**Background**

University motor-control groups and robot clubs teach walking and posture on machines that are too big for a desk, or too closed to repair. They need a tabletop humanoid robot with a tail, driven by servos, that students can program, watch and mend. They have a bench, hand tools and a soldering iron, and no machine shop.

**Goals**

- Walk on a flat, dry table from stored poses, with no balance sensing. Each step lifts the foot at least 15 mm and takes no more than 2 s.
- Hook and carry 50 g on either hand.
- Take commands by radio, and new poses over a serial cable.
- Walk for at least 10 minutes on a charge.
- Let a student replace any failed servo with hand tools.

**Constraints**

- With its arms down it stands no taller than 300 mm, so that it can be watched from a chair. One person lifts it with one hand: 2 kg at most.
- It carries its own 6 V supply. The groups' chargers are for 6 V nickel-metal hydride packs and end in XT60 plugs.
- One switch on the robot stops all motion, even if the program hangs.
- Students will block joints by mistake. A joint stalled at full torque must not bend the structure.
- Use is indoors, at room temperature.
- About 20 robots are made a year.
- It is a middle-priced teaching machine: cost matters, but after ease of repair.
- The maker is a small robotics firm. It can call on moulders, machinists, printing bureaus, sheet-metal shops, foundries, finishers, circuit-board assemblers and the usual catalogue suppliers.

**Design reasoning**

**One leg sets the torque**

The hardest moment is standing on one leg, when the hip's sideways (roll) joint holds everything else up. I estimate 1.275 kg for trunk, head, arms, tail and wire, and 0.295 kg for each leg. With the hip roll axes 159 mm apart, the trunk hangs 79.5 mm from the standing hip and the free leg 159 mm: 1.275 × 9.81 × 0.0795 + 0.295 × 9.81 × 0.159 = 1.45 N m.

A standard metal-gear servo gives 0.66 N m working and 1.08 N m stalled, so it cannot hold this. To suit it, the hips would have to move in to about 36 mm from the middle. The pitch servos, 44.5 mm deep and back to back across the trunk, leave no room for that. A load in the hand asks more still. As the free foot lands, the arm on that side is out and holds 50 g 159 + 123 = 282 mm from the standing hip, which adds 0.05 × 9.81 × 0.282 = 0.14 N m and makes 1.59. A servo that works at 1.5 N m would fall 0.09 short. So the two hip rolls get a stronger servo in the same case, 1.75 N m working, a tenth above that, and 2.86 N m stalled. It is dearer, and geared low enough to draw no more than 2.5 A. The other fifteen are standard.

**Seventeen joints, and no ankle pitch**

The head turns. Each arm has shoulder pitch, shoulder roll and elbow. Each leg has hip pitch, hip roll, knee and ankle roll. The tail has two joints.

A separate ankle pitch would let the shank tilt over a flat foot. As one more standard link it adds 71 mm and takes the robot to about 336 mm. Even tucked in closely, its 54 g servo on the free leg adds 0.08 N m at the hip roll. That takes the loaded 1.59 to 1.67 of 1.75 N m and halves the margin, before any bracket is counted. I leave it out and put the knee low, 60.5 mm above the floor, where it does both jobs. The price is a shank that stays upright over a flat sole.

**Two soles and a prop**

With no balance sensor, the centre of mass must stay inside the support. Each sole is 82 by 122 mm and reaches 26 mm inboard of the ankle and 56 mm outboard. The ankles are 135 mm apart, so 83 mm remains between the soles. The robot leans onto one sole, folds the other arm up to bring weight across, and props itself on its tail. Leaning back 18 degrees, it sets the tail down about 150 mm behind the ankles.

At 1.87 kg, the ankle roll's 0.66 N m allows the weight to sit 36 mm off its axis. The stored poses must respect that outboard, where the sole reaches further.

**Forks instead of one-sided arms**

A bracket on the horn alone would load the servo's small output bearing with every sideways knock. Twelve joints are therefore forks: one arm on the horn, the other on a 3 × 8 × 4 mm flanged bearing in line with it. The arms are about 50 mm apart, so a 2.86 N m tilt becomes a pair of forces near 57 N.

One cradle under the servo carries the idler stud and offers a bolting face at the far end. Short yokes, longer U brackets and paddles then build the limbs. Shoulder pitch and head turn stay on their output bearings alone, since they carry little.

The hip pitch carries a leg from one side, and on one leg sees about 1 N m of tilt. A stalled hip roll can raise that to 2.86 N m. There an aluminium hub replaces the nylon horn and runs in a 20 × 27 × 4 mm bearing, in a block on the frame's wall.

**What a stall does to the metal**

The structure is 5052-H32 sheet, which yields at 193 MPa, except for the yokes and servo cradles. A stalled hip roll takes those to 198 MPa, so they are 6061, folded in the softer T4 temper and then aged to T6, which yields at 276 MPa. A stalled servo twists the 20 mm wide web of its bracket.

- Yoke, 2 mm, at the hip roll: 2,860 / (0.312 × 20 × 2²) = 115 MPa of shear, equivalent to 198 MPa. In 1.5 mm sheet it would be near 346 MPa.
- U bracket, 1.5 mm, with a standard servo: 1,080 / (0.318 × 20 × 1.5²) = 76 MPa, equivalent to 131 MPa.

A printed nylon yoke of the same section would see the same 198 MPa, several times its strength.

At the hip roll, two M2 cap screws join yoke and aluminium horn. Tightened to 0.5 N m they clamp with about 1,250 N each, and hold 2 × 1,250 × 0.2 × 7 mm = 3.5 N m by friction, against 2.86 N m. A freshly charged pack gives about 7 V, which raises the stall to 2.86 × 7 / 6 = 3.34 N m. That is too close for an assumed friction of 0.2, so the grip must be measured.

The ankle cradle is the critical piece. It holds the ankle servo and, crosswise above it, the knee servo, and the leg's whole load crosses one 31 mm bend. I estimate 180 MPa there with the ankle stalled under full weight.

**Laser and press brake for twenty robots**

A year needs 240 cradles, 140 U brackets and 100 yokes. That does not repay stamping tools, and milling forks from solid wastes most of the bar. Laser-cut, folded sheet needs no tooling of its own. It asks for one bend radius per thickness and notches where walls meet. The yokes and servo cradles are aged once folded, and bearing seats are reamed after that. The sheet is then anodised, orange or black.

The hip hubs are turned from 7075 and broached for the 25-tooth spline. Their blocks are milled from 6061. Posts and spacers are turned brass.

**A trunk that opens at the front**

Two folded trays, 68 mm apart between their servo axes, hold the hip and shoulder pitch servos. A 2 mm back plate joins them and carries the controller, switch and tail. The battery sits in a tray at the front, behind a chest plate with four screws.

**Supply, stop and leads**

Five nickel-metal hydride cells give 6 V and 1,600 mAh. At an estimated 5 A walking that is 1.6 / 5 × 60 = 19 minutes. All servos stalled would ask 15 × 1.2 + 2 × 2.5 = 23 A, so the pack's lead is AWG12, with a 25 A fuse at the cells and a 20 A blade fuse on the board.

The pack plugs into an XT60 on the back; the same plug charges it. The switch acts directly on the transistor that feeds the servos, so a hung program cannot keep them running.

Each servo has its own three-wire lead to a keyed socket behind a resettable fuse. The limb, head and tail leads hang in loops outside the joints and are tied before they reach the board, so a pull does not reach the plugs. The four pitch servos' leads stay inside the trunk.

**Building and mending it**

Each servo is centred before its horn goes on. Bearings are pressed into bare forks. The trunk comes first, then each limb slides into its fork and is held by two horn screws and one idler screw. Battery and chest plate go on last.

To change a limb servo, a student undoes those three screws, the cradle and the horn. Unplugging its lead also means opening the chest, taking out the battery and its tray, and cutting the ties. A trunk servo means taking its tray off the back plate.

**Check against the brief**

- Height, 300 mm: met, about 265 mm with the arms slanting down. Hanging straight at the sides, they would hit the hips.
- Mass, 2 kg: not shown yet. The budget is 1.65 kg; adding up the links and 35 g of wire gives about 1.87 kg, and the joints are sized for that. Only 0.13 kg is left, so a complete robot must be weighed before release.
- Walking: to be tested. The poses lift the foot 20 mm, set it down 38 mm ahead of the other and take 1.5 to 1.6 s.
- 50 g on a hand: met standing on both feet. Even with the whole 170 g arm taken at the 131 mm reach, the shoulder needs 0.28 N m of 0.66. Carried while walking, it asks the hip roll for 1.59 of 1.75 N m, under a tenth to spare on estimated masses. The torque isn't shown until the links are weighed and their acceleration is added. The load also shifts the balance, so the walking test includes it. The paddle hooks and cannot grip.
- Ten minutes: 19 by calculation, to be tested. The servos' working torque holds only for the seconds of a move, so their heating must be measured too.
- Radio and serial cable: a receiver and a port in the back are provided; to be tested with the controller's software.
- 6 V and XT60: met, with five 1.2 V cells and an XT60 on the pack's lead.
- Stop: met for powered motion, by the circuit. There are no brakes, so the robot still sags when stopped. The brief says all motion, but brakes would weigh on the hip roll: will the buyer accept the sag?
- Stalled joints: not settled for yokes, U brackets and servo cradles, whose 20 by 2 mm upright twists like the yoke's web. At 7 V the 198 MPa becomes 231 of 276, before screw holes are counted. Those holes, and the bending of the thigh's U bracket by a stalled hip roll, must be worked out before release. The ankle cradle, at 180 of 193 MPa, needs its sum redone at 7 V, and 6061-T6 if it would yield; it is then to be tested. So are the grip of the hip roll horns' screws, the hip bearings and the tray walls behind them, and the shoulder pitch servos' output bearings, which a stalled roll joint tilts. These tests stall the hip rolls at the full 3.34 N m of a fresh pack. The controller's stall cut-off is also untried.
- Servo replacement: met with spares whose leads are already cut and plugged, which the parts list still lacks; otherwise a crimping tool is needed.
- Indoor use: met; the joints are not sealed.
- Twenty a year: met without moulds or stamping tools; the hip hubs need a spline broach.
- Cost: not costed; parts and assembly must be priced before release.

The hip roll's margin is thin, 1.59 of 1.75 N m with 50 g in a hand, and the ankle cradle's is thinner, 180 of 193 MPa. Nothing but the stored poses keeps one limb from hitting another, so students' new poses need checking at low speed.

design.py (build123d, millimetres) builds the pieces and their assembly, and ends with product, the parts list, where each made piece names the folder of its shop programs. Its other words: bodies: what moves as one, the first standing still; joins: how the copies of a body hold; joints: a tree, each at 0 in the pose drawn; order: each copy with the way it comes from, and how far; show: about six seconds of the product at work; yearly: how many are made in a year; spec: the ratings, loads, sizes and flows of such a product; drives: what moves each axis; tools: tool points with their payload; balances: it walks, flies, swims or balances; harnesses: wires and cables with their ends, holds and runs, cut to length. Part 1 of 2:

FILE: design.py
"""Tabletop humanoid with a tail: 17 standard servos joined by bent aluminium brackets.

Joint frames: the origin lies on the servo's axis, midway in the fork; z points to the horn, x to the far end of the case.
Torso frame: the origin lies midway on the hip pitch axis; y points back, z to the head. The robot's left is +x.
"""
import math

from build123d import *


# Sheet
THIN, THICK = 1.5, 2.0  # each is bent with an inside radius of one thickness
CORNER_R, NOTCH_R, EDGE_BREAK = 1.5, 0.8, 0.3
M2_CLEAR, M3_CLEAR, CLINCH_HOLE = 2.4, 3.4, 4.2
M2_CLOSE, M2_LOOSE = 2.2, 2.6  # where a screw passes a horn's torque on, and where a part finds its place before it is tightened

# Standard servo with lugless case
SERVO_W, SERVO_NEAR, SERVO_FAR, SERVO_OVER_HORN = 20, 10, 30.5, 44.5
HORN_FACE = 25
CASE_BOTTOM = HORN_FACE - SERVO_OVER_HORN
CASE_DECK, GEAR_TOP, BOSS_TOP, SPLINE_TOP = 15, 16.5, 19, 23
GEAR_D, BOSS_D = 19, 12.8
RATINGS = {  # two kinds in one case: working and stalled N m, degrees a second
    "Servo": {"rated": 0.66, "peak": 1.08, "speed": 375},
    "Hip servo": {"rated": 1.75, "peak": 2.86, "speed": 228},  # hip roll: the whole robot on one leg asks 1.45 N m, and 1.59 with 50 g in a hand
}
STALL_AMPS = {"Servo": 1.2, "Hip servo": 2.5}
LEAD_WIRES = {"Servo": ("AWG26", 1.15), "Hip servo": ("AWG24", 1.4)}  # size and pitch
COUPLINGS = {"Servo": ("Horn", "Tapping screw"), "Hip servo": ("Hip horn", "Hip horn screw")}  # from spline to fork
SPLINE_D, SPLINE_ROOT_D, SPLINE_TEETH, JOURNAL_FOOT = 6, 5.4, 25, 8  # 25T servo spline
CASE_SCREWS = [(x, y) for x in (-7.25, 27.75) for y in (-7.25, 7.25)]
LID_SEAM, COVER_SEAM, SEAM_W = -14, 4, 0.4
CASE_THREAD, CASE_SCREW_LENGTH = (COVER_SEAM, 11.5), 30  # the screws pass lid and middle case, and bite in the gear cover
BOOT_Z, BOOT_LENGTH, BOOT_COLLAR = -16.5, 4, 1
DECK_END, DECK_R, DECK_STEP = 25.5, 13, 1.5  # the gear cover's raised deck ends in an arc beyond the label
HORN_D, HORN_T, HORN_PILOT_D = 21, 2.5, 7.8
HORN_SCREW_SEAT, HORN_SCREW_HOLE, HORN_SCREW_SINK = 24.5, 3.2, 5.9
HORN_BOSS_D, HORN_BOSS_DEPTH, HORN_HOLE = 4.5, 5, 1.6  # behind the disc, for 2 mm tapping screws
# The hip roll's horn is aluminium: two M2 cap screws at 0.5 N m clamp with 1250 N each, and hold 3.5 N m by friction against 2.86 stalled
HIP_HORN_HUB_D, HIP_HORN_THREAD = 18.5, 5  # behind the disc
BOLT_R, CENTRE_HOLE = 7, 8  # the horn's four holes and pilot, repeated in every web
BOLTS = [(BOLT_R, 0), (0, BOLT_R), (-BOLT_R, 0), (0, -BOLT_R)]

STRIP_W = 20
FORK_T = {"Yoke": THICK, "U bracket": THIN}
YOKE_LENGTH, U_LENGTH = 26, 37.5  # from the back of the web to the axis
WAIST_W, WAIST_R = 9, 7
CRADLE_END = SERVO_FAR + 1 + THICK
CRADLE_BACK = CASE_BOTTOM - THICK
CRADLE_TOP = 11
LINK = CRADLE_END + U_LENGTH
PADDLE_W, PADDLE_END, PADDLE_TIP, PADDLE_BEND = 24, 54, 8, 45
PADDLE_BOLTS = [(x, y) for x, y in BOLTS if y <= 0]
BEARING_BORE, BEARING_D, BEARING_W, BEARING_FLANGE, BEARING_SHIELD = 3, 8, 4, 0.9, 6.2  # F693ZZ
BEARING_SEAT = BEARING_D - 0.01  # N7 stops the ring creeping; its flange and the idler screw hold it in
STUD_LENGTH, LOCK_WASHER = 4, 0.7
FORK_BACK = CASE_BOTTOM - STUD_LENGTH - BEARING_W + BEARING_FLANGE  # the arms spring by what the bends stray

# Hip pitch bearing: a metal hub on the spline runs in a block on the frame's wall, which takes the leg's weight and tilt
HIP_BORE, HIP_D, HIP_W, HIP_SHIELD = 20, 27, 4, 25.2  # 6704ZZ
HUB_JOURNAL, BLOCK_SEAT = HIP_BORE + 0.01, HIP_D - 0.01  # k5 and N7, which take the play out of the bearing
HUB_FOOT, HUB_SHOULDER, HUB_D = BOSS_TOP + 0.5, HORN_FACE - 1, 22
HUB_RELIEF_D, HUB_RELIEF_W = 6.2, 0.5  # takes the broach's chips
BLOCK_W, BLOCK_H, BLOCK_R, BLOCK_T, BLOCK_HOLE = 38, 30, 9, HUB_SHOULDER - BOSS_TOP, 25
BLOCK_SCREWS = [(x, y) for x in (-15.5, 15.5) for y in (-6, 6)]
BLOCK_SINK_D, BLOCK_SINK = 4.6, 1.8

# Legs
KNEE_RISE, KNEE_AHEAD = 21, 14  # the knee axis from the ankle roll axis
GUSSET_FOOT, GUSSET_TOP, GUSSET_R = 11, 22, 5  # the ankle cradle's back rises to the knee's axis, so that its bend reaches past the knee servo's lower screws
RELIEF_R = 2  # where that bend ends in the cheek
SOLE_HALF = [(-26, 32), (-16, 61), (29, 61), (56, 24)]  # outboard and along, from under the ankle
SOLE_WINDOWS = [(12, 40, 23), (35, 15, 18)]  # outboard, along, diameter
FOOT_BOLTS = [(0, BOLT_R), (0, -BOLT_R), (20.5, 0), (-20.5, 0)]  # along and across the web
SINK_D, SUNK_HEAD = 4.6, 4.48  # ISO 10642 M2, just under flush

# Torso
FRAME_HALF, BEND_PLAY = 47.5, 0.5
PITCH_X = FRAME_HALF - THICK - BEND_PLAY - GEAR_TOP
ROLL_X = PITCH_X + HORN_FACE + YOKE_LENGTH
SHOULDER_Z = 68
FRAME_FRONT, FRAME_REAR = -HORN_FACE, CRADLE_END + THICK
LOWER_DEPTH, UPPER_DEPTH, WALL_PAST_AXIS = 14, 19, 11
BOSS_HOLE = 14
CHEST_SCREW_X, CHEST_SCREW_LOW, CHEST_SCREW_HIGH = 35.5, -3.5, 79.5
CHEST_SCREWS = [(s * CHEST_SCREW_X, z) for s in (-1, 1) for z in (CHEST_SCREW_LOW, CHEST_SCREW_HIGH)]
CHEST_OUTLINE = [(51, -11.5, 5), (51, 8, 20), (48, 18, 20), (48, 84.5, 6), (35, 88, 16), (0, 77.5, 70)]  # x, z, corner radius
SPACER_D, SPACER_BORE, SPACER_LENGTH = 8, 4.4, 5  # slips over a stud in the frame
FRAME_STUD = 5
SPACERS = [(-PITCH_X, 0), (PITCH_X, 0)]
BACK_IN = FRAME_REAR + SPACER_LENGTH
BACK_OUT = BACK_IN + THICK
BACK_TOP, TAIL_Z, TONGUE_W, TONGUE_END = 80, -11, 28, -27
TONGUE_TIE_X, NECK_TIE_X, TIE_BRIDGE = 7.5, 13, 4  # ties that keep a pull on the tail and head leads off their plugs
VENT, VENT_PITCH, VENTS, VENT_X = (28, 3), 8, 4, -12  # behind the board
BAY_Z = SHOULDER_Z / 2
GROMMET_Y, GROMMET_HOLE, GROMMET_BORE = 19, 13, 10  # passes a servo plug, and grips a battery lead
GROMMET_D, GROMMET_LIP = 16, 1.2
PACK_GROMMET = (-42.5, 12)  # from the middle of the board; it stays on the pack's lead, and slips sideways out of its notch
SWITCH_HOLE, SWITCH_NOTCH = 6.2, (11, 19.5)
SWITCH_DEPTH, LUG_LENGTH, LUG_PITCH = 10, 4, 4.7

# Controller, battery and receiver
BOARD_W, BOARD_H, BOARD_T, BOARD_R, BOARD_HOLE = 72, 46, 1.6, 2, 3.2
BOARD_SCREWS = [(x, y) for x in (-32, 32) for y in (-19, 19)] + [(7.7, -4)]  # the fifth takes the push and pull of the battery's plug
BOARD_STUD = 5
HEADER_PITCH, HEADER_ROW = 5, 16.5  # keyed JST EH sockets: signal, supply, ground
HEADER_ROWS = [  # upper and lower row, seen from the chest
    ["right elbow", "right shoulder roll", "spare 1", "right shoulder pitch", "receiver", None, "head turn", "left shoulder pitch", "spare 2", "left shoulder roll", "left elbow"],
    ["right ankle roll", "right knee", "right hip roll", "right hip pitch", "tail root", None, "tail tip", "left hip pitch", "left hip roll", "left knee", "left ankle roll"],
]
SOCKETS = {name: f"J{k}" for k, name in enumerate(["battery", "switch", "serial", "programmer", *filter(None, sum(HEADER_ROWS, []))], 1)}
INLET_AT, FUSE_AT, SERIAL_AT = (16, 3.6), (31, 0), (-32, -4)  # on the board's back, reached through the back plate
FUSE_WINDOW, SERIAL_WINDOW = (9, 19), (5, 10)
INLET_WINDOW, INLET_KEY = (16.4, 9), 2.5  # 0.4 round the shell of an XT60, with its two bevelled corners
CELL_D, CELL_LENGTH, CELLS = 17.5, 30, 5  # 2/3 A cells in their sleeve
PACK_CAP, PACK_CAP_AT = (24, 11, 6), (-34, -2.5)  # covers the pack's own fuse and the root of its lead
PACK_LEAD_X, PACK_LEAD_PITCH = -41.2, 4.8  # two AWG12 wires
PAD_W, PAD_H, PAD_T, PAD_FITTED = 72, 24, 6, 4
CARRIER_W, CARRIER_H, CARRIER_DEPTH, CARRIER_LIP = 93, 34, 16, 10  # only the upper lip is short
CARRIER_Y = FRAME_FRONT + CELL_D + PAD_FITTED + THIN
POST_X, POST_D, POST_THREAD = 40, 6, 8
POSTS = [(-POST_X, 0), (POST_X, 0)]
PILLAR_LENGTH, PILLAR_STUD = 12, 6
TIE_BAR, TIE_BAR_SLOTS = (9, 21), 9
TIE_SLOT = (4.2, 1.6)  # for a 2.5 mm cable tie
POST_LENGTH = BACK_IN - CARRIER_Y - PILLAR_LENGTH - THIN
RECEIVER_SIZE, RECEIVER_AT, TAPE_T = (28, 18, 9), (-29.5, 22.5), 1  # along the right shoulder's rear edge, outside the metal and 6 clear of the head's sweep
AERIAL_AT, AERIAL_D, AERIAL_LENGTH, AERIAL_RAKE = (-5, 2), 2.5, 33, 40  # a quarter wave at 2.4 GHz

# Pose
LEAN = 18
ARM_RAISE = {"left": 61, "right": 51.5}
TAIL_DROOP = 32
SIDES = {"left": 1, "right": -1}

# Gait: the weight goes onto one sole and the tail, and the other foot is lifted 20 mm and set down 38 mm ahead of that sole
GAIT = {  # seconds; hip pitch, hip roll, knee and ankle of the standing leg and of the free one; tail root and tip
    "lean": (0.5, (20, -11, 24, 25), (-4, 0, -9, 15), (7, -3)),
    "lift": (0.3, (23, -4, 25, 24), (1, 2, -2, 6), (-3, 1)),
    "reach": (0.3, (27, -13, 27, 25), (16, 9, 1, 5), (-2, -1)),
    "land": (0.5, (12, -3, 8, -8), (47, 2, 45, 12), (6, 8)),
    "push": (0.4, (44, -11, 32, 24), (-2, -5, -17, 6), (-23, 6)),
}
ARMS_LEVEL, ARM_OUT, ARM_UP = 110, (100, 0), (145, 40)  # shoulder roll from hanging, and elbow

BASE = (Align.CENTER, Align.CENTER, Align.MIN)
HUNG = (Align.CENTER, Align.CENTER, Align.MAX)
FLIP = Rot(180, 0, 0)


def signal(name):
    return name.upper().replace(" ", "_")


def supply(name):
    return "6V_" + signal(name)


def ground(name):
    """A servo's current comes back through a shunt of its own."""
    return "0V_" + signal(name) if name in SERVOS else "GND"


def servo_kind(joint):
    return "Hip servo" if joint.endswith("hip roll") else "Servo"


def level(z):
    return Plane.XY.offset(z)


def web_plane(x):
    """The plane across a link at x; its own x runs along the joint's axis."""
    return Plane((x, 0, 0), (0, 0, -1), (1, 0, 0))


def bent_section(plane, t, *outside):
    """Section of bent sheet whose outer face runs anticlockwise through the given corners."""
    corners = [Vector(p) for p in outside]
    inward = [Vector(a.Y - b.Y, b.X - a.X).normalized() for a, b in zip(corners, corners[1:])]
    with BuildSketch(plane) as section:
        with BuildLine():
            for depth in (0, t):
                here, radius = corners[0] + inward[0] * depth, 2 * t - depth
                for corner, m, n in zip(corners[1:], inward, inward[1:]):
                    centre = corner + (m + n) * (2 * t / (1 + m.dot(n)))
                    Line(here, centre - m * radius)
                    here = centre - n * radius
                    RadiusArc(centre - m * radius, here, -radius)
                Line(here, corners[-1] + inward[-1] * depth)
            for end in (0, -1):
                Line(corners[end], corners[end] + inward[end] * t)
        make_face()
    return section.sketch


def holes(plane, d, spots=((0, 0),)):
    with BuildSketch(plane) as pattern:
        with Locations(*spots):
            Circle(d / 2)
    return pattern.sketch


def spline_corners():
    radii = [SPLINE_D / 2, SPLINE_ROOT_D / 2] * SPLINE_TEETH
    return [Vector(r, 0).rotate(Axis.Z, 180 * k / SPLINE_TEETH) for k, r in enumerate(radii)]


def spline(z):
    with BuildSketch(level(z)) as teeth:
        Polygon(*spline_corners(), align=None)
    return teeth.sketch


def short_edges(part, axis, end, t):
    """The edges through the sheet at the corners of one end of a piece."""
    return [e for e in part.edges().group_by(axis)[end] if abs(e.length - t) < 1e-6]


def arm_scrap(length, forked, waisted):
    """What is cut away round a fork's arm: its end has two ears for the horn, or is round for the idler."""
    half, ear = STRIP_W / 2, STRIP_W / 2 - BOLT_R
    waist_y = WAIST_W / 2 + WAIST_R
    waist = Vector(-math.sqrt((half + WAIST_R) ** 2 - waist_y**2), waist_y)
    shoulder = (waist.X - math.sqrt(WAIST_R**2 - (waist_y - half) ** 2), half)
    with BuildSketch() as scrap:
        Rectangle(2 * length, 2 * STRIP_W)
        with BuildLine():
            if waisted:
                Polyline((-length - 1, 0), (-length - 1, half), shoulder)
                RadiusArc(shoulder, waist.normalized() * half, -WAIST_R)
                RadiusArc(waist.normalized() * half, (0, half), half)
            else:
                Polyline((-length - 1, 0), (-length - 1, half), (0, half))
            if forked:
                CenterArc((0, BOLT_R), ear, -90, 180)
                CenterArc((0, 0), CENTRE_HOLE / 2, 90, 90)
            else:
                CenterArc((0, 0), half, 0, 90)
            mirror(about=Plane.XZ)
        make_face(mode=Mode.SUBTRACT)
    return scrap.sketch


def fork(length, t, waisted, web_hole, web_bolts):
    front = HORN_FACE + t
    with BuildPart() as piece:
        outside = (STRIP_W, front), (-length, front), (-length, FORK_BACK), (STRIP_W, FORK_BACK)
        extrude(bent_section(Plane.XZ, t, *outside), STRIP_W / 2, both=True)
        extrude(arm_scrap(length, True, waisted), front, dir=(0, 0, 1), mode=Mode.SUBTRACT)
        extrude(arm_scrap(length, False, waisted), -FORK_BACK, dir=(0, 0, -1), mode=Mode.SUBTRACT)
        extrude(holes(level(HORN_FACE), M2_CLOSE, BOLTS[1::2]), t, mode=Mode.SUBTRACT)
        with Locations(Pos(0, 0, FORK_BACK) * FLIP):
            CounterSinkHole(BEARING_SEAT / 2, BEARING_D / 2 + EDGE_BREAK, t, counter_sink_angle=90)
        extrude(holes(web_plane(-length), web_hole, web_bolts), t, mode=Mode.SUBTRACT)
        extrude(holes(web_plane(-length), CENTRE_HOLE), t, mode=Mode.SUBTRACT)
    return piece.part


def make_yoke():
    return fork(YOKE_LENGTH, FORK_T["Yoke"], True, M2_CLOSE, BOLTS)


def make_u_bracket():
    return fork(U_LENGTH, FORK_T["U bracket"], False, M2_CLEAR, BOLTS + FOOT_BOLTS[2:])


def make_hip_hub():
    with BuildPart() as piece:
        extrude(holes(level(HUB_FOOT), HUB_JOURNAL), HUB_SHOULDER - HUB_FOOT)
        extrude(holes(level(HUB_SHOULDER), HUB_D), HORN_FACE - HUB_SHOULDER)
        extrude(holes(level(HORN_FACE), HORN_PILOT_D), THIN)
        extrude(holes(level(HUB_FOOT), SPLINE_ROOT_D), SPLINE_TOP - HUB_FOOT, mode=Mode.SUBTRACT)
        rims = piece.edges().filter_by(GeomType.CIRCLE).group_by(Axis.Z)
        chamfer(rims[0] + rims[-1], EDGE_BREAK)
        extrude(holes(level(SPLINE_TOP), HUB_RELIEF_D), -HUB_RELIEF_W, mode=Mode.SUBTRACT)
        extrude(spline(BOSS_TOP), SPLINE_TOP - BOSS_TOP, mode=Mode.SUBTRACT)
        extrude(holes(level(SPLINE_TOP), HORN_SCREW_HOLE), 4, mode=Mode.SUBTRACT)
        extrude(holes(level(HORN_SCREW_SEAT), HORN_SCREW_SINK), 4, mode=Mode.SUBTRACT)
        extrude(holes(level(HUB_FOOT), 2, BOLTS), HORN_FACE - HUB_FOOT, mode=Mode.SUBTRACT)
    return piece.part


def make_hip_block():
    # Seats the hip bearing on the lower frame's wall
    with BuildPart() as piece:
        with BuildSketch():
            RectangleRounded(BLOCK_W, BLOCK_H, BLOCK_R)
            Circle(BLOCK_HOLE / 2, mode=Mode.SUBTRACT)
        extrude(amount=-BLOCK_T)
        CounterSinkHole(BLOCK_SEAT / 2, BLOCK_SEAT / 2 + EDGE_BREAK, HIP_W, counter_sink_angle=90)
        with Locations(*BLOCK_SCREWS):
            CounterBoreHole(M2_LOOSE / 2, BLOCK_SINK_D / 2, BLOCK_SINK)
    return piece.part


def make_servo_cradle():
    # Lies under the servo's case screws, carries the idler stud where the joint is a fork, and offers a tapped face at the far end
    with BuildPart() as piece:
        outside = (-SERVO_NEAR, CRADLE_BACK), (CRADLE_END, CRADLE_BACK), (CRADLE_END, CRADLE_TOP)
        extrude(bent_section(Plane.XZ, THICK, *outside), SERVO_W / 2, both=True)
        fillet(short_edges(piece, Axis.X, 0, THICK) + short_edges(piece, Axis.Z, -1, THICK), CORNER_R)
        extrude(holes(level(CRADLE_BACK), M2_CLEAR, CASE_SCREWS), THICK, mode=Mode.SUBTRACT)
        extrude(holes(level(CRADLE_BACK), CLINCH_HOLE), THICK, mode=Mode.SUBTRACT)
        extrude(holes(web_plane(CRADLE_END), 2, BOLTS), -THICK, mode=Mode.SUBTRACT)
        extrude(holes(web_plane(CRADLE_END), CENTRE_HOLE), -THICK, mode=Mode.SUBTRACT)
    return piece.part


def make_left_ankle_cradle():
    # Holds the ankle roll servo and, crosswise on top of it, the knee servo, by their case screws
    half = SERVO_W / 2
    front, rear = -KNEE_AHEAD - SERVO_NEAR, SERVO_FAR - KNEE_AHEAD
    knee_screws = [(x - KNEE_AHEAD, y + KNEE_RISE) for x, y in CASE_SCREWS]
    slope = (GUSSET_FOOT, half), (GUSSET_TOP, KNEE_RISE)
    with BuildPart() as piece:
        outside = (-SERVO_NEAR, CRADLE_BACK), (CRADLE_END, CRADLE_BACK), (CRADLE_END, -half)
        extrude(bent_section(Plane.XZ.offset(half), THICK, *outside), half + KNEE_RISE, dir=(0, 1, 0))
        with BuildSketch(level(CRADLE_BACK)):
            Polygon((-SERVO_NEAR, half), *slope, (-SERVO_NEAR, KNEE_RISE), align=None)
        extrude(amount=THICK, mode=Mode.SUBTRACT)
        fillet([piece.edges().filter_by(Axis.Z).sort_by_distance((*corner, CRADLE_BACK))[0] for corner in slope], GUSSET_R)
        fillet(short_edges(piece, Axis.X, 0, THICK), CORNER_R)
        with BuildSketch(web_plane(CRADLE_END)) as cheek:
            Polygon((rear, -half), (rear, KNEE_RISE + half), (front, KNEE_RISE + half), (front, KNEE_RISE - half), (0, -half), align=None)
            with Locations((rear, KNEE_RISE + RELIEF_R)):
                Circle(RELIEF_R, mode=Mode.SUBTRACT)
            fillet([v for v in cheek.vertices() if v.Y > KNEE_RISE + RELIEF_R or v.X < 1], CORNER_R)
        extrude(amount=-THICK)
        extrude(holes(level(CRADLE_BACK), M2_CLEAR, CASE_SCREWS), THICK, mode=Mode.SUBTRACT)
        extrude(holes(level(CRADLE_BACK), CLINCH_HOLE), THICK, mode=Mode.SUBTRACT)
        extrude(holes(web_plane(CRADLE_END), M2_CLEAR, knee_screws), -THICK, mode=Mode.SUBTRACT)
        extrude(holes(web_plane(CRADLE_END), CLINCH_HOLE, [(-KNEE_AHEAD, KNEE_RISE)]), -THICK, mode=Mode.SUBTRACT)
    return piece.part


def make_right_ankle_cradle():
    with BuildPart() as piece:
        add(make_left_ankle_cradle())
        mirror(about=Plane.XZ, mode=Mode.REPLACE)
    return piece.part


def make_paddle():
    """Hand, and tip of the tail."""
    half, way = SERVO_W / 2, Vector(1, 0).rotate(Axis.Z, -PADDLE_BEND)
    with BuildPart() as piece:
        outside = Vector(PADDLE_END, half) + way * PADDLE_TIP, (PADDLE_END, half), (CRADLE_END, half), (CRADLE_END, -half)
        extrude(bent_section(Plane.XY, THIN, *outside), PADDLE_W / 2, both=True)
        fillet(short_edges(piece, Axis((0, 0, 0), way), -1, THIN) + short_edges(piece, Axis.Y, 0, THIN), CORNER_R)
        extrude(holes(web_plane(CRADLE_END), M2_CLEAR, PADDLE_BOLTS), THIN, mode=Mode.SUBTRACT)
    return piece.part


def make_sole():
    with BuildPart() as piece:
        with BuildSketch() as outline:
            Polygon(*[(x, -y) for x, y in SOLE_HALF], *SOLE_HALF[::-1], align=None)
            fillet(outline.vertices(), 3)
            for x, y, d in SOLE_WINDOWS:
                with Locations((x, y), (x, -y)):
                    Circle(d / 2, mode=Mode.SUBTRACT)
        extrude(amount=THICK)
        with Locations(*[Pos(across, along) * FLIP for along, across in FOOT_BOLTS]):
            CounterSinkHole(M2_CLEAR / 2, SINK_D / 2, counter_sink_angle=90)
    return piece.part


def make_chest_plate():
    corners = CHEST_OUTLINE + [(-x, z, r) for x, z, r in CHEST_OUTLINE[-2::-1]]
    with BuildPart() as piece:
        with BuildSketch() as outline:
            Polygon(*[(x, z) for x, z, _ in corners], align=None)
            for x, z, r in corners:
                fillet(outline.vertices().sort_by_distance((x, z, 0))[0], r)
        extrude(amount=THIN)
        extrude(holes(Plane.XY, M3_CLEAR, CHEST_SCREWS), THIN, mode=Mode.SUBTRACT)
    return piece.part


def make_back_plate():
    # Ties the two frames together, and carries the board, the switch and the tail
    bay = Plane((0, BAY_Z, 0))
    with BuildPart() as piece:
        with BuildSketch() as outline:
            with Locations((0, TAIL_Z)):
                Rectangle(2 * FRAME_HALF, BACK_TOP - TAIL_Z, align=(Align.CENTER, Align.MIN))
                Rectangle(TONGUE_W, 2 * (TAIL_Z - TONGUE_END))
            fillet(outline.vertices(), 4)
            with Locations((VENT_X, BAY_Z)), GridLocations(VENT_PITCH, 0, VENTS, 1):
                SlotOverall(*VENT, rotation=90, mode=Mode.SUBTRACT)
            with Locations((0, TONGUE_END + TIE_BRIDGE)), GridLocations(2 * TONGUE_TIE_X, 0, 2, 1):
                SlotOverall(*TIE_SLOT, mode=Mode.SUBTRACT)
        extrude(amount=THICK)
        with BuildSketch(bay) as windows:
            with Locations(INLET_AT):
                Rectangle(*INLET_WINDOW)
            chamfer(windows.vertices().group_by(Axis.X)[0], INLET_KEY)
            fillet(windows.vertices(), NOTCH_R)
            for at, size in ((FUSE_AT, FUSE_WINDOW), (SERIAL_AT, SERIAL_WINDOW)):
                with Locations(at):
                    RectangleRounded(*size, NOTCH_R)
            with Locations(PACK_GROMMET):
                Circle(GROMMET_HOLE / 2)
                Rectangle(GROMMET_D, GROMMET_BORE, align=(Align.MAX, Align.CENTER))
        extrude(amount=THICK, mode=Mode.SUBTRACT)
        mouth = bay.from_local_coords((-FRAME_HALF - GROMMET_D, PACK_GROMMET[1]))
        fillet(piece.edges().filter_by(Axis.Z).sort_by_distance(mouth)[:2], 0.5)
        screws = [(x, z) for row, z in ((SPACERS, 0), (SPACERS, SHOULDER_Z), (POSTS, BAY_Z)) for x, _ in row]
        extrude(holes(Plane.XY, M3_CLEAR, screws), THICK, mode=Mode.SUBTRACT)
        extrude(holes(Plane.XY, CLINCH_HOLE, [(x, BAY_Z + y) for x, y in BOARD_SCREWS]), THICK, mode=Mode.SUBTRACT)
        extrude(holes(Plane.XY, SWITCH_HOLE, [(0, SHOULDER_Z)]), THICK, mode=Mode.SUBTRACT)
        extrude(holes(Plane.XY, 2, [(x, TAIL_Z + y) for x, y in BOLTS]), THICK, mode=Mode.SUBTRACT)
    return piece.part


def frame(depth, nut_z):
    """Tray for two pitch servos whose axis lies depth above its underside; their bearing bosses pass through the side walls."""
    wall, notch = depth + WALL_PAST_AXIS, 2.5 * THICK
    side_plane, rear_plane = Plane.XZ.offset(-FRAME_FRONT - notch), Plane.XZ.offset(-FRAME_REAR)
    with BuildPart() as piece:
        sides = (-FRAME_HALF, wall), (-FRAME_HALF, 0), (FRAME_HALF, 0), (FRAME_HALF, wall)
        extrude(bent_section(side_plane, THICK, *sides), FRAME_REAR - FRAME_FRONT - 2 * notch, dir=(0, 1, 0))
        ends = (FRAME_FRONT, nut_z + 6.5), (FRAME_FRONT, 0), (FRAME_REAR, 0), (FRAME_REAR, wall)
        extrude(bent_section(Plane.YZ, THICK, *ends), FRAME_HALF - notch, both=True)
        fillet([e for e in piece.edges() if abs(e.length - THICK) < 1e-6 and e.center().Z > nut_z], 2)
        extrude(holes(Plane.YZ, BOSS_HOLE, [(0, depth)]), FRAME_HALF, both=True, mode=Mode.SUBTRACT)
        nuts = [(s * CHEST_SCREW_X, nut_z) for s in (-1, 1)]
        extrude(holes(Plane.XZ.offset(-FRAME_FRONT), CLINCH_HOLE, nuts), -THICK, mode=Mode.SUBTRACT)
        for x in (-PITCH_X, PITCH_X):
            extrude(holes(rear_plane, M2_LOOSE, [(x + u, depth + v) for u, v in BOLTS]), THICK, mode=Mode.SUBTRACT)
            extrude(holes(rear_plane, CLINCH_HOLE, [(x, depth)]), THICK, mode=Mode.SUBTRACT)
        extrude(holes(Plane.XY, GROMMET_HOLE, [(0, GROMMET_Y)]), THICK, mode=Mode.SUBTRACT)
    return piece.part


def make_lower_frame():
    with BuildPart() as piece:
        add(frame(LOWER_DEPTH, LOWER_DEPTH + CHEST_SCREW_LOW))
        extrude(holes(Plane.YZ, 2, [(y, LOWER_DEPTH + z) for y, z in BLOCK_SCREWS]), FRAME_HALF, both=True, mode=Mode.SUBTRACT)
    return piece.part


def make_upper_frame():
    with BuildPart() as piece:
        add(frame(UPPER_DEPTH, SHOULDER_Z + UPPER_DEPTH - CHEST_SCREW_HIGH))
        extrude(holes(Plane.XY, M2_CLOSE, BOLTS), THICK, mode=Mode.SUBTRACT)  # seat of the neck's horn
        extrude(holes(Plane.XY, CENTRE_HOLE), THICK, mode=Mode.SUBTRACT)
        with BuildSketch(), Locations((-NECK_TIE_X, GROMMET_Y)), GridLocations(0, TIE_BRIDGE, 1, 2):
            SlotOverall(*TIE_SLOT)
        extrude(amount=THICK, mode=Mode.SUBTRACT)
        with BuildSketch(Plane.XZ.offset(-FRAME_REAR)), Locations((0, UPPER_DEPTH + WALL_PAST_AXIS)):
            RectangleRounded(SWITCH_NOTCH[0], 2 * SWITCH_NOTCH[1], 2)
        extrude(amount=THICK, mode=Mode.SUBTRACT)
    return piece.part


def make_battery_carrier():
    # A tray that the chest plate closes; with the plate off, the pack stands on its lower wall
    x, y, notch = CARRIER_W / 2, CARRIER_H / 2, 3 * THIN
    with BuildPart() as piece:
        extrude(bent_section(Plane.XZ, THIN, (-x, CARRIER_DEPTH), (-x, 0), (x, 0), (x, CARRIER_DEPTH)), y - notch, both=True)
        extrude(bent_section(Plane.YZ, THIN, (-y, CARRIER_DEPTH), (-y, 0), (y, 0), (y, CARRIER_LIP)), PAD_W / 2, both=True)
        fillet([e for e in piece.edges() if abs(e.length - THIN) < 1e-6 and e.center().Z > notch], 2)
        extrude(holes(Plane.XY, M3_CLEAR, POSTS), THIN, mode=Mode.SUBTRACT)
    return piece.part


def make_tie_bar():
    # Takes the pull of one side's arm and leg leads off their plugs
    with BuildPart() as piece:
        with BuildSketch():
            RectangleRounded(*TIE_BAR, CORNER_R)
            Circle(M3_CLEAR / 2, mode=Mode.SUBTRACT)
            with GridLocations(0, TIE_BAR_SLOTS, 1, 2):
                SlotOverall(*TIE_SLOT, mode=Mode.SUBTRACT)
        extrude(amount=THIN)
    return piece.part


def make_battery_pad():
    with BuildPart() as piece:
        with BuildSketch():
            RectangleRounded(PAD_W, PAD_H, 2)
        extrude(amount=PAD_T)
    return piece.part


def make_spacer():
    with BuildPart() as piece:
        Cylinder(SPACER_D / 2, SPACER_LENGTH, align=BASE)
        chamfer(piece.edges().filter_by(GeomType.CIRCLE), EDGE_BREAK)
        Hole(SPACER_BORE / 2)
    return piece.part


def make_post():
    with BuildPart() as piece:
        Cylinder(POST_D / 2, POST_LENGTH, align=BASE)
        chamfer(piece.edges().filter_by(GeomType.CIRCLE), EDGE_BREAK)
        with Locations(Pos(0, 0, POST_LENGTH), FLIP):
            Cylinder(1.5, POST_THREAD, align=HUNG, mode=Mode.SUBTRACT)
            Cylinder(1.25, POST_THREAD + 2, align=HUNG, mode=Mode.SUBTRACT)
    return piece.part


def make_controller():
    with BuildPart() as piece:
        with BuildSketch():
            RectangleRounded(BOARD_W, BOARD_H, BOARD_R)
            with Locations(*BOARD_SCREWS):
                Circle(BOARD_HOLE / 2, mode=Mode.SUBTRACT)
        extrude(amount=BOARD_T)
    return piece.part


# Bought pieces
def make_servo_case():
    length, middle = SERVO_NEAR + SERVO_FAR, (SERVO_FAR - SERVO_NEAR) / 2
    with BuildPart() as piece:
        with BuildSketch(level(CASE_BOTTOM)), Locations((middle, 0)):
            RectangleRounded(length, SERVO_W, 1.5)
        extrude(amount=CASE_DECK - CASE_BOTTOM)
        chamfer(piece.edges().group_by(Axis.Z)[0] + piece.edges().group_by(Axis.Z)[-1], 0.5)
        with BuildSketch(level(CASE_DECK)), Locations((DECK_END - DECK_R, 0)):
            Rectangle(length, 2 * DECK_R, align=(Align.MIN, Align.CENTER))
            Circle(DECK_R, mode=Mode.SUBTRACT)
        extrude(amount=-DECK_STEP, mode=Mode.SUBTRACT)
        with BuildSketch(Plane.XZ):  # slope of the gear cover over the motor
            Polygon((SERVO_FAR - 3, CASE_DECK), (SERVO_FAR, CASE_DECK - 3), (SERVO_FAR, CASE_DECK), align=None)
        extrude(amount=SERVO_W, both=True, mode=Mode.SUBTRACT)
        with BuildSketch(level(LID_SEAM), level(COVER_SEAM)), Locations((middle, 0)):  # seams of the three case parts
            Rectangle(length + 2, SERVO_W + 2)
            RectangleRounded(length - 0.6, SERVO_W - 0.6, 1.2, mode=Mode.SUBTRACT)
        extrude(amount=SEAM_W, mode=Mode.SUBTRACT)
        with Locations((middle, 0, 8.5)):  # roots of the lugs
            Box(length + 1.2, SERVO_W - 3.5, 2.5, align=BASE)
        with Locations((0, 0, CASE_DECK)):
            Cylinder(GEAR_D / 2 - 0.1, GEAR_TOP - CASE_DECK, align=BASE)
            Cylinder(BOSS_D / 2, BOSS_TOP - CASE_DECK, align=BASE)
        chamfer(piece.edges().group_by(Axis.Z)[-1], 0.4)
        with Locations((16.5, 0, CASE_DECK)):  # label recess
            Box(9, 17, 0.5, align=HUNG, mode=Mode.SUBTRACT)
        with BuildSketch(web_plane(-SERVO_NEAR)), Locations((-BOOT_Z, 0)):  # boot of the lead: a collar and a tapered nose
            RectangleRounded(4.6, 8, 1)
        extrude(amount=-BOOT_COLLAR)
        for out, size in ((BOOT_COLLAR, (4.2, 6.6)), (BOOT_LENGTH, (3, 5))):
            with BuildSketch(web_plane(-SERVO_NEAR - out)), Locations((-BOOT_Z, 0)):
                RectangleRounded(*size, 1)
        loft()
        extrude(holes(level(JOURNAL_FOOT), SPLINE_D + 0.06), BOSS_TOP, mode=Mode.SUBTRACT)
        extrude(holes(level(CASE_BOTTOM), M2_CLOSE, CASE_SCREWS), CASE_THREAD[0] - CASE_BOTTOM, mode=Mode.SUBTRACT)
        extrude(holes(level(CASE_BOTTOM), 2, CASE_SCREWS), CASE_THREAD[1] - CASE_BOTTOM, mode=Mode.SUBTRACT)
    return piece.part


def make_servo_output():
    with BuildPart() as piece:
        extrude(holes(level(JOURNAL_FOOT), SPLINE_D + 0.02), BOSS_TOP - JOURNAL_FOOT)
        extrude(spline(BOSS_TOP), SPLINE_TOP - BOSS_TOP)
        extrude(holes(level(SPLINE_TOP), 3), -6, mode=Mode.SUBTRACT)
    return piece.part


def horn(boss_d, bosses, depth, bolt_hole):
    """A disc on the spline; bosses behind it give its four screw holes their depth."""
    spare = [Vector(BOLT_R + 0.5, 0).rotate(Axis.Z, a) for a in (-25, 25, 155, 205)]
    with BuildPart() as piece:
        extrude(holes(level(HORN_FACE), HORN_D), -HORN_T)
        extrude(holes(level(HORN_FACE), 10), HUB_FOOT - HORN_FACE)
        extrude(holes(level(HORN_FACE), HORN_PILOT_D), THIN)
        chamfer(piece.edges().group_by(Axis.Z)[-1] + [e for e in piece.edges().filter_by(GeomType.CIRCLE) if e.radius > BOLT_R], 0.3)
        extrude(holes(level(HORN_FACE), boss_d, bosses), -depth)
        extrude(spline(BOSS_TOP), SPLINE_TOP - BOSS_TOP, mode=Mode.SUBTRACT)
        extrude(holes(level(SPLINE_TOP), HORN_SCREW_HOLE), 4, mode=Mode.SUBTRACT)
        extrude(holes(level(HORN_SCREW_SEAT), HORN_SCREW_SINK), 4, mode=Mode.SUBTRACT)
        extrude(holes(level(HORN_FACE), bolt_hole, BOLTS), -depth, mode=Mode.SUBTRACT)
        extrude(holes(level(HORN_FACE), 1.3, spare), -depth, mode=Mode.SUBTRACT)
    return piece.part


def make_horn():
    return horn(HORN_BOSS_D, BOLTS, HORN_BOSS_DEPTH, HORN_HOLE)


def make_hip_horn():
    return horn(HIP_HORN_HUB_D, [(0, 0)], HIP_HORN_THREAD, 2)


def ring(bore, *steps):
    """A round part from (diameter, from, to) steps."""
    with BuildPart() as piece:
        for d, z0, z1 in steps:
            extrude(holes(level(z0), d), z1 - z0)
        Hole(bore / 2)
    return piece.part


def screw(d, length, head_d, head_h, rim, key=None):
    """Domed head with a hexagon socket of that key, or else a cross recess."""
    with BuildPart() as piece:
        with BuildSketch(Plane.XZ):
            with BuildLine():
                crown = (0.28 * head_d, head_h)
                Polyline(crown, (0, head_h), (0, -length), (0.38 * d, -length), (d / 2, 0.12 * d - length), (d / 2, 0), (head_d / 2, 0), (head_d / 2, rim))
                RadiusArc((head_d / 2, rim), crown, -0.4 * head_d)
            make_face()
        revolve(axis=Axis.Z)
        with BuildSketch(level(head_h)):
            if key:
                RegularPolygon(key / 2, 6, major_radius=False)
            else:
                Rectangle(head_d / 2, d / 4)
                Rectangle(d / 4, head_d / 2)
        extrude(amount=-0.7 * head_h, mode=Mode.SUBTRACT)
    return piece.part


def make_hip_horn_screw():
    with BuildPart() as piece:
        Cylinder(1.9, 2, align=BASE)
        Cylinder(1, 6, align=HUNG)
        ends = piece.edges().group_by(Axis.Z)
        chamfer(ends[0] + ends[-1], 0.2)
        with BuildSketch(level(2)):
            RegularPolygon(0.75, 6, major_radius=False)
        extrude(amount=-1.1, mode=Mode.SUBTRACT)
    return piece.part


def make_sole_screw():
    with BuildPart() as piece:
        Cone(1, SUNK_HEAD / 2, SUNK_HEAD / 2 - 1, align=HUNG)
        Cylinder(1, 6, align=HUNG)
        with BuildSketch():
            RegularPolygon(0.65, 6, major_radius=False)
        extrude(amount=-1, mode=Mode.SUBTRACT)
    return piece.part


def nut(d, flats, height):
    with BuildPart() as piece:
        with BuildSketch():
            RegularPolygon(flats / 2, 6, major_radius=False)
            Circle(d / 2, mode=Mode.SUBTRACT)
        extrude(amount=height)
    return piece.part


def make_sole_nut():
    with BuildPart() as piece:
        add(nut(2, 4, 1.6))
        add(ring(2, (3.6, 1.6, 2.2)))
    return piece.part


def make_bearing_outer_ring():
    return ring(BEARING_SHIELD + 0.06, (BEARING_D, 0, BEARING_W), (9.5, BEARING_W - BEARING_FLANGE, BEARING_W))


def make_bearing_inner_ring():
    # Drawn in one with balls and shields
    return ring(BEARING_BORE, (4.4, 0, BEARING_W), (BEARING_SHIELD, 0.3, BEARING_W - 0.3))


def make_hip_outer_ring():
    return ring(HIP_SHIELD + 0.06, (HIP_D, -HIP_W, 0))


def make_hip_inner_ring():
    # Drawn in one with balls and shields
    return ring(HIP_BORE, (22.3, -HIP_W, 0), (HIP_SHIELD, 0.3 - HIP_W, -0.3))


def make_grommet():
    return ring(GROMMET_BORE, (GROMMET_D, -GROMMET_LIP, 0), (GROMMET_HOLE, 0, THICK), (GROMMET_D, THICK, THICK + GROMMET_LIP))


def make_idler_screw():
    with BuildPart() as piece:
        with Locations((0, 0, LOCK_WASHER)):
            add(screw(3, 8, 5.6, 2.4, 1))
        Cylinder(2.75, LOCK_WASHER, align=BASE)
    return piece.part


def make_pillar():
    with BuildPart() as piece:
        add(nut(3, 5.5, PILLAR_LENGTH))
        extrude(holes(level(-PILLAR_STUD), 3), PILLAR_STUD + PILLAR_LENGTH - POST_THREAD)
    return piece.part


def make_switch():
    """The face that bears on the panel lies at z = 0."""
    with BuildPart() as piece:
        Box(8, 13, SWITCH_DEPTH, align=HUNG)
        Cylinder(3, 8, align=BASE)
        with Locations(Pos(0, 0, 6) * Rot(8, 0, 0)):
            Cone(1.1, 1.4, 10, align=BASE)
        with Locations((0, 0, -SWITCH_DEPTH)), GridLocations(0, LUG_PITCH, 1, 2):
            Box(2, 0.8, LUG_LENGTH, align=HUNG)
    return piece.part


def make_battery():
    with BuildPart() as piece:
        with BuildSketch():
            with GridLocations(CELL_D, 0, CELLS, 1):
                Circle(CELL_D / 2)
            Rectangle(CELL_D * (CELLS - 1), CELL_D - 2)
        extrude(amount=CELL_LENGTH / 2, both=True)
        with BuildSketch(level(CELL_LENGTH / 2)), Locations(PACK_CAP_AT):
            RectangleRounded(*PACK_CAP[:2], 1)
        extrude(amount=PACK_CAP[2])
    return piece.part


def make_receiver():
    with BuildPart() as piece:
        Box(*RECEIVER_SIZE, align=BASE)
        fillet(piece.edges().filter_by(Axis.Z), 1)
        with Locations(Pos(*AERIAL_AT, RECEIVER_SIZE[2] - 2.5) * Rot(-AERIAL_RAKE, 0, 0)):
            Cone(AERIAL_D, 0.7 * AERIAL_D, 9, align=BASE)
            Cylinder(AERIAL_D / 2, AERIAL_LENGTH, align=BASE)
    return piece.part


def make_receiver_tape():
    with BuildPart() as piece:
        Box(*RECEIVER_SIZE[:2], TAPE_T, align=BASE)
    return piece.part


# Places, bodies, joints and the order of assembly
PLACES, BODIES, JOINS, JOINTS, DRIVES, SERVOS, BRACKETS, TOOLS = {}, {"torso": []}, [], [], [], {}, {}, []
X, Y, Z = Vector(1, 0, 0), Vector(0, 1, 0), Vector(0, 0, 1)
TORSO = Pos(0, -KNEE_AHEAD, THICK + U_LENGTH + KNEE_RISE) * Rot(-LEAN, 0, 0) * Pos(0, 0, LINK)
IDLER_SEAT = Pos(0, 0, CASE_BOTTOM - STUD_LENGTH) * FLIP


def point(at, *xyz):
    return [round(v, 3) for v in (at * Pos(*xyz)).position]


def way(at, direction):
    return [round(v, 6) for v in (at * Pos(direction)).position - at.position]


def on_torso(origin, x_dir=X, z_dir=Z):
    return TORSO * Location(Plane(origin, x_dir, z_dir))


def put(piece, body, at):
    """Places one more copy of a piece on a body, and gives its name."""
    PLACES.setdefault(piece, []).append(at)
    name = f"{piece}-{len(PLACES[piece])}"
    BODIES.setdefault(body, []).append(name)
    return name


def last(piece):
    return f"{piece}-{len(PLACES[piece])}"


def step(names, at, direction, travel):
    return {"put": names, "from": way(at, direction), "travel": travel}


def fit(piece, body, at, spots=((0, 0),), travel=12, join=None):
    """The step that puts copies on a face, down its z; join is the copy that they are joined to, and how."""
    names = [put(piece, body, at * Pos(*spot)) for spot in spots]
    if join:
        JOINS.extend([name, *join] for name in names)
    return step(names, at, Z, travel)


def built_aside(name, steps, at, direction, travel):
    return [{"group": name, "steps": steps}, step(["@" + name], at, direction, travel)]


def axis(name, parent, child, at, direction, limits, pose=0, **more):
    """A servo's hinge; limits count from the straight limb, which the pose has left by so many degrees."""
    JOINTS.append({"name": name, "type": "hinge", "on": parent, "moves": child, "at": point(at, 0, 0, CASE_DECK),
                   "axis": way(at, direction), "range": [v - pose for v in limits], **more})


def fit_servo(joint, at, body, horn_at, horn_body):
    kind = servo_kind(joint)
    names = [put(f"{kind} case", body, at), put(f"{kind} output", horn_body, horn_at)]
    SERVOS[joint] = names[0], at
    DRIVES.append({"joint": joint, "by": names, **RATINGS[kind], "brake": False})
    return names


def cradle_servo(joint, at, body, horn_at, horn_body):
    return [step(fit_servo(joint, at, body, horn_at, horn_body), at, Z, 50),
            fit("Case screw", body, at * Pos(0, 0, CRADLE_BACK) * FLIP, CASE_SCREWS, 22)]


def fit_stud(at, body, cradle):
    name = put("Idler stud", body, at * Pos(0, 0, CASE_BOTTOM) * FLIP)
    JOINS.append([name, cradle, "press"])
    return step([name], at, Z, 6)


def fit_horn(at, body, kind="Servo"):
    return [fit(COUPLINGS[kind][0], body, at), fit("Horn screw", body, at * Pos(0, 0, HORN_SCREW_SEAT))]


def fit_hip_bearing(at, body):
    """Block, bearing and hub are pressed together and find their place on the spline; the cradle's screws are tightened after these."""
    face = at * Pos(0, 0, HUB_SHOULDER)
    block, rings = put("Hip block", "torso", face), [put("Hip bearing outer ring", "torso", face), put("Hip bearing inner ring", body, face)]
    JOINS.append([rings[0], block, "press"])
    unit = [{"put": [block]}, step(rings, at, Z, 8), fit("Hip hub", body, at, join=(rings[1], "press"))]  # the inner ring rests on a sleeve, through the block
    return [*built_aside(f"{body} bearing", unit, at, Z, 10), fit("Horn screw", body, at * Pos(0, 0, HORN_SCREW_SEAT)),
            fit("Hip screw", "torso", face * Pos(0, 0, -BLOCK_SINK), BLOCK_SCREWS)]


def fit_fork(piece, body, at, servo_body):
    """The idler bearing is pressed into the bare fork, with an anvil under the arm; then the fork is set down on its web."""
    seat = at * IDLER_SEAT
    BRACKETS[body] = put(piece, body, at), at, FORK_T[piece]
    rings = [put("Bearing outer ring", body, seat), put("Bearing inner ring", servo_body, seat)]
    JOINS.append([rings[0], last(piece), "press"])
    return built_aside(f"{body} fork", [{"put": [last(piece)]}, step(rings, seat, Z, 8)], at, X, 15)


def close_fork(body, servo_body, kind="Servo"):
    """One screw through the bearing into the idler stud, and two into the horn."""
    _, at, t = BRACKETS[body]
    return [fit("Idler screw", servo_body, at * IDLER_SEAT * Pos(0, 0, BEARING_W)),
            fit(COUPLINGS[kind][1], body, at * Pos(0, 0, HORN_FACE + t), BOLTS[1::2])]


def link(joint, body, at, parent, end_at, child=None):
    """A servo in its cradle; its far end has a U bracket for the next link, or else a paddle."""
    fork_at = BRACKETS[parent][1]
    steps = [{"put": [put("Servo cradle", body, at)]}, fit_stud(at, body, last("Servo cradle"))]
    steps += cradle_servo(joint, at, body, fork_at, parent) + fit_horn(fork_at, parent, servo_kind(joint))
    steps += fit_fork("U bracket", body, end_at, child) if child else [step([put("Paddle", body, end_at)], at, X, 15)]
    web, bolts = (-U_LENGTH, BOLTS) if child else (CRADLE_END, PADDLE_BOLTS)
    return steps + [fit("Bracket screw", body, end_at * web_plane(web + THIN).location, bolts)]


def hang(body, steps, parent, kind="Servo"):
    """Slides a finished limb into the fork of its parent, and closes the joint."""
    return built_aside(body, steps, BRACKETS[parent][1], X, 40) + close_fork(parent, body, kind)


def deck(part, z, frame_at, nut_z, tray):
    """Two pitch servos with their yokes in one of the torso's frames."""
    nuts = [(s * CHEST_SCREW_X, 0) for s in (-1, 1)]
    studs = fit("Frame stud", "torso", on_torso((0, FRAME_REAR - THICK, z), X, Y), SPACERS, join=(tray, "press"))["put"]
    steps = [fit("Clinch nut", "torso", on_torso((0, FRAME_FRONT + THICK, nut_z), X, Y), nuts, 5, (tray, "press")),
             step(studs, TORSO, -Y, 8), fit("Grommet", "torso", frame_at * Pos(0, GROMMET_Y, 0))]
    for side, s in SIDES.items():
        joint, body = f"{side} {part} pitch", f"{side} {part}"
        at, yoke_at = on_torso((s * PITCH_X, 0, z), Y, X * s), on_torso((s * ROLL_X, 0, z), X * s, -Y)
        axis(joint, "torso", body, at, Z * -s, (-80, 80))
        unit = [{"put": [put("Servo cradle", "torso", at)]}, *cradle_servo(joint, at, "torso", at, body)]
        steps += [{"group": joint, "steps": unit}, {"put": ["@" + joint], "path": [way(at, Z * -7), way(frame_at, Z * 40)]},
                  fit("Bracket screw", "torso", at * web_plane(FRAME_REAR).location, BOLTS)]
        fit_hub, limb, screws = (fit_hip_bearing, "thigh", "Hip screw") if part == "hip" else (fit_horn, "upper arm", "Tapping screw")
        steps += fit_hub(at, body) + fit_fork("Yoke", body, yoke_at, f"{side} {limb}")
        steps.append(fit(screws, body, at * Pos(0, 0, HORN_FACE + FORK_T["Yoke"]), BOLTS))
    return steps


def lower_deck():
    at = on_torso((0, 0, -LOWER_DEPTH))
    tray = put("Lower frame", "torso", at)
    return [{"put": [tray]}, *deck("hip", 0, at, CHEST_SCREW_LOW, tray)]


def upper_deck():
    at = on_torso((0, 0, SHOULDER_Z + UPPER_DEPTH), -X, -Z)
    head = on_torso((0, 0, SHOULDER_Z + UPPER_DEPTH + HORN_FACE), -Y, -Z)
    radio = on_torso((*RECEIVER_AT, SHOULDER_Z + UPPER_DEPTH))
    tray = put("Upper frame", "torso", at)
    axis("head turn", "torso", "head", head, -Z, (-80, 80))
    return [{"put": [tray]}, step([put("Horn", "torso", head)], head, -Z, 10),
            fit("Tapping screw", "torso", at * Pos(0, 0, THICK), BOLTS),
            step(fit_servo("head turn", head, "head", head, "torso"), head, -Z, 10),
            fit("Case screw", "head", head * Pos(0, 0, CASE_BOTTOM) * FLIP, CASE_SCREWS, 22),
            fit("Horn screw", "torso", head * Pos(0, 0, HORN_SCREW_SEAT)),
            *deck("shoulder", SHOULDER_Z, at, CHEST_SCREW_HIGH, tray),
            fit("Receiver tape", "torso", radio, join=(tray, "glue")),
            fit("Receiver", "torso", radio * Pos(0, 0, TAPE_T), join=("Receiver tape-1", "glue"))]


def back():
    """The back plate with board, posts and switch, then both decks on their spacers."""
    inward, outward = (lambda y, z: on_torso((0, y, z), X, -Y)), (lambda y, z: on_torso((0, y, z), X, Y))
    plate = put("Back plate", "torso", inward(BACK_OUT, 0))
    studs = fit("Board stud", "torso", inward(BACK_OUT, BAY_Z), BOARD_SCREWS, join=(plate, "press"))["put"]
    steps = [{"put": [plate]}, step(studs, TORSO, Y, 8), fit("Grommet", "torso", inward(BACK_OUT, BAY_Z), [PACK_GROMMET]),
             fit("Controller", "torso", inward(BACK_OUT - BOARD_STUD, BAY_Z)),
             fit("Plate screw", "torso", inward(BACK_OUT - BOARD_STUD - BOARD_T, BAY_Z), BOARD_SCREWS),
             fit("Post", "torso", inward(BACK_IN, BAY_Z), POSTS), fit("Button screw", "torso", outward(BACK_OUT, BAY_Z), POSTS),
             fit("Tie bar", "torso", inward(BACK_IN - POST_LENGTH, BAY_Z), POSTS),
             fit("Pillar", "torso", inward(CARRIER_Y + PILLAR_LENGTH, BAY_Z), POSTS),
             step([put("Switch", "torso", outward(BACK_IN, SHOULDER_Z))], TORSO, -Y, 25),
             fit("Switch nut", "torso", outward(BACK_OUT, SHOULDER_Z), travel=20)]
    for name, z, build in (("lower deck", 0, lower_deck), ("upper deck", SHOULDER_Z, upper_deck)):
        steps += built_aside(name, [*build(), fit("Spacer", "torso", outward(FRAME_REAR, z), SPACERS)], TORSO, -Y, 60)
        steps.append(fit("Button screw", "torso", outward(BACK_OUT, z), SPACERS))
    return steps

def arm(side):
    s, shoulder, upper, fore = SIDES[side], f"{side} shoulder", f"{side} upper arm", f"{side} forearm"
    yoke_at = BRACKETS[shoulder][1]
    roll = yoke_at * Rot(0, 0, s * (ARM_RAISE[side] - 90))
    elbow = roll * Pos(LINK, 0, 0)
    paddle = elbow if s > 0 else elbow * FLIP
    axis(f"{side} shoulder roll", shoulder, upper, roll, Z * s, (0, 150), ARM_RAISE[side], after={f"{side} shoulder pitch": 70})  # past the hip
    axis(f"{side} elbow", upper, fore, elbow, Z * s, (-80, 80))
    steps = link(f"{side} shoulder roll", upper, roll, shoulder, elbow, fore)
    steps += hang(fore, link(f"{side} elbow", fore, elbow, upper, paddle), upper)
    TOOLS.append({"on": last("Paddle"), "at": point(paddle, PADDLE_END, SERVO_W / 2 - THIN, 0), "payload_kg": 0.05})
    return hang(upper, steps, shoulder)


def leg(side):
    s, hip, thigh, ankle, foot = SIDES[side], f"{side} hip", f"{side} thigh", f"{side} ankle", f"{side} foot"
    yoke_at = BRACKETS[hip][1]
    roll = yoke_at * Rot(0, 0, -90 * s)
    knee_fork = roll * Pos(LINK, 0, 0) * Rot(90 * s, 0, 0)
    knee = knee_fork * Rot(0, 0, -s * (90 + LEAN))
    ankle_x = s * (ROLL_X - CRADLE_BACK - CRADLE_END)
    ankle_at = Location(Plane((ankle_x, 0, THICK + U_LENGTH), X * s, -Y))
    upright = ankle_at * Rot(0, 0, 90 * s)
    axis(f"{side} hip roll", hip, thigh, roll, Z * s, (-15, 90), after={f"{side} shoulder roll": 30})  # under the raised arm
    axis(f"{side} knee", thigh, ankle, knee, Z * -s, (-60, 60))
    axis(f"{side} ankle roll", ankle, foot, ankle_at, Z * s, (-30, 30))

    cradle = put(f"{side.capitalize()} ankle cradle", ankle, ankle_at)
    block = [{"put": [cradle]}, fit_stud(ankle_at, ankle, cradle), fit_stud(knee, ankle, cradle)]
    block += cradle_servo(f"{side} ankle roll", ankle_at, ankle, upright, foot) + cradle_servo(f"{side} knee", knee, ankle, knee_fork, thigh)
    block += fit_horn(upright, foot) + fit_horn(knee_fork, thigh)

    floor = upright * web_plane(-U_LENGTH - THICK).location
    shoe = [{"put": [put("Sole", foot, Location(Plane((ankle_x, 0, 0), X * s, Z)))]}, *fit_fork("U bracket", foot, upright, ankle),
            fit("Sole screw", foot, floor * Pos(0, 0, (SINK_D - SUNK_HEAD) / 2) * FLIP, FOOT_BOLTS),
            fit("Sole nut", foot, floor * Pos(0, 0, THICK + THIN), FOOT_BOLTS)]
    block += built_aside(foot, shoe, upright, -X, 40) + close_fork(foot, ankle)

    steps = link(f"{side} hip roll", thigh, roll, hip, knee_fork, ankle)
    return hang(thigh, steps + hang(ankle, block, thigh), hip, "Hip servo")


def tail():
    yoke_at = on_torso((0, BACK_OUT + YOKE_LENGTH, TAIL_Z), Y, X)
    mount = fit_fork("Yoke", "torso", yoke_at, "tail")
    mount.append(fit("Bracket screw", "torso", yoke_at * web_plane(FORK_T["Yoke"] - YOKE_LENGTH).location, BOLTS))
    root = yoke_at * Rot(0, 0, -TAIL_DROOP)
    fork_at = root * Pos(LINK, 0, 0)
    heel = Vector(PADDLE_END - 2 * THIN * math.tan(math.radians(PADDLE_BEND / 2)), SERVO_W / 2 - 2 * THIN)
    slope = math.degrees(math.asin((fork_at.position.Z - 2 * THIN) / heel.length) - math.atan2(heel.Y, heel.X))
    tip = fork_at * Rot(0, 0, LEAN + TAIL_DROOP - slope)  # the paddle's heel rests on the floor
    axis("tail root", "torso", "tail", root, Z, (-60, 60), -TAIL_DROOP)
    axis("tail tip", "tail", "tail end", tip, Z, (-80, 80))
    steps = link("tail root", "tail", root, "torso", fork_at, "tail end")
    steps += hang("tail end", link("tail tip", "tail end", tip, "tail", tip * FLIP), "tail")
    return mount + hang("tail", steps, "torso")


def chest():
    carrier = on_torso((0, CARRIER_Y, BAY_Z), X, -Y)
    plate = on_torso((0, FRAME_FRONT, 0), X, -Y)
    return [fit("Battery carrier", "torso", carrier, travel=30),
            fit("Button screw", "torso", carrier * Pos(0, 0, THIN), POSTS),
            fit("Battery pad", "torso", carrier * Pos(0, 0, THIN), travel=30, join=("Battery carrier-1", "glue")),
            step([put("Battery", "torso", on_torso((0, FRAME_FRONT + CELL_D / 2, BAY_Z)))], TORSO, -Y, 30),
            fit("Chest plate", "torso", plate), fit("Plate screw", "torso", plate * Pos(0, 0, THIN), CHEST_SCREWS)]


ORDER = back() + arm("left") + arm("right") + leg("left") + leg("right") + tail() + chest()


# Wiring
# Servo rail: 6 V, about 5 A walking; all 17 servos stalled ask 23 A, which the pack's own resistance cuts to about 15. It runs from the pack (30 A, with a
#   25 A fuse at its cells) through its AWG12 silicone lead (38 A), the board's XT60 inlet J1 (30 A), the 20 A blade fuse F1 and the MOSFET Q1 (60 A).
# Stop: the switch (J2) carries only gate current; opening it, or a break in its wires, cuts both rails, whatever the controller does.
#   Pulling the pack's plug off the back isolates the pack, which is charged by that same plug.
# Each servo holds its own driver and potentiometer, and has one three-wire lead to its socket in SOCKETS (3 A). A resettable fuse guards each lead,
#   and the receiver's, against a short; it does not trip on a stall.
# Stall: the controller reads each servo's current on a shunt in its return. It opens Q1 when one servo has drawn over three quarters of its stall current,
#   at the rail's present voltage, for 2 s, or all together over 10 A for 1 s; the rail then stays off until the switch is worked.
# Logic rail: 3.3 V, 30 mA, from ahead of Q1 through F2, D1, Q3 and U2. J3 (serial, for teaching poses) faces out of the back; J4 loads the boot program, once.
def harness(name):
    return {"name": name, "after": last("Tapping screw"), "ends": {}, "holds": {}, "runs": [], "wires": []}


def plug(loom, name):
    loom["ends"][SOCKETS[name]] = {"board": "Controller-1", "ref": SOCKETS[name], "keyed": "numbered sleeve"}
    return SOCKETS[name]


def lead(loom, name, end=None):
    """A unit's own three-wire lead; gives the names of its plug and of its fixed end."""
    if end is None:
        case, at = SERVOS[name]
        end = {"on": case, "at": point(at, -SERVO_NEAR - BOOT_LENGTH, 0, BOOT_Z), "out": way(at, -X), "row": way(at, Y)}
    header, unit = plug(loom, name), signal(name).lower()
    size, pitch = LEAD_WIRES[servo_kind(name)]
    loom["ends"][unit] = {**end, "by": "lead", "pitch": pitch}
    amps = STALL_AMPS[servo_kind(name)] if name in SERVOS else 0.02
    for pin, (net, colour, load) in enumerate(((signal(name), "yellow", 0.01), (supply(name), "red", amps), (ground(name), "black", amps)), 1):
        loom["wires"].append([net, f"{header}.{pin}", f"{unit}.{pin}", f"{size} silicone {colour}", load])
    return header, unit


def run(loom, start, length, points, end, cover="bonded"):
    loom["runs"].append({"via": [start, length, *points, end]} | ({"cover": cover} if cover else {}))


def by_torso(*points, s=1):
    return [point(TORSO, s * x, y, z) for x, y, z in points]


def torso_tie(loom, name, on, *at, **more):
    loom["holds"][name] = {"tie": on, "at": point(TORSO, *at), "along": [1, 0, 0], **more}


def flank_tie(loom, s, above, clear):
    torso_tie(loom, "flank", "Tie bar-2" if s > 0 else "Tie bar-1", s * POST_X, BACK_IN - POST_LENGTH + clear, BAY_Z + above)


def run_to_tongue(loom, header, s):
    """A tail lead goes down through the lower frame's grommet, and is tied under the back plate's tongue."""
    torso_tie(loom, "tongue", "Back plate-1", s * TONGUE_TIE_X, BACK_IN + THICK / 2, TONGUE_END - 2.2, row=way(TORSO, Y))
    run(loom, header, 73, by_torso((4, 18, 12), (3, 19, 0), (2, 19, -14), (2, 26, -25), (3, 37, -28), s=s), "tongue", "sleeve")


def fork_tie(loom, body, before_axis, clear):
    bracket, at, _ = BRACKETS[body]
    loom["holds"]["fork"] = {"tie": bracket, "at": point(at, -before_axis, -STRIP_W / 2 - clear, HORN_FACE), "along": way(at, X)}
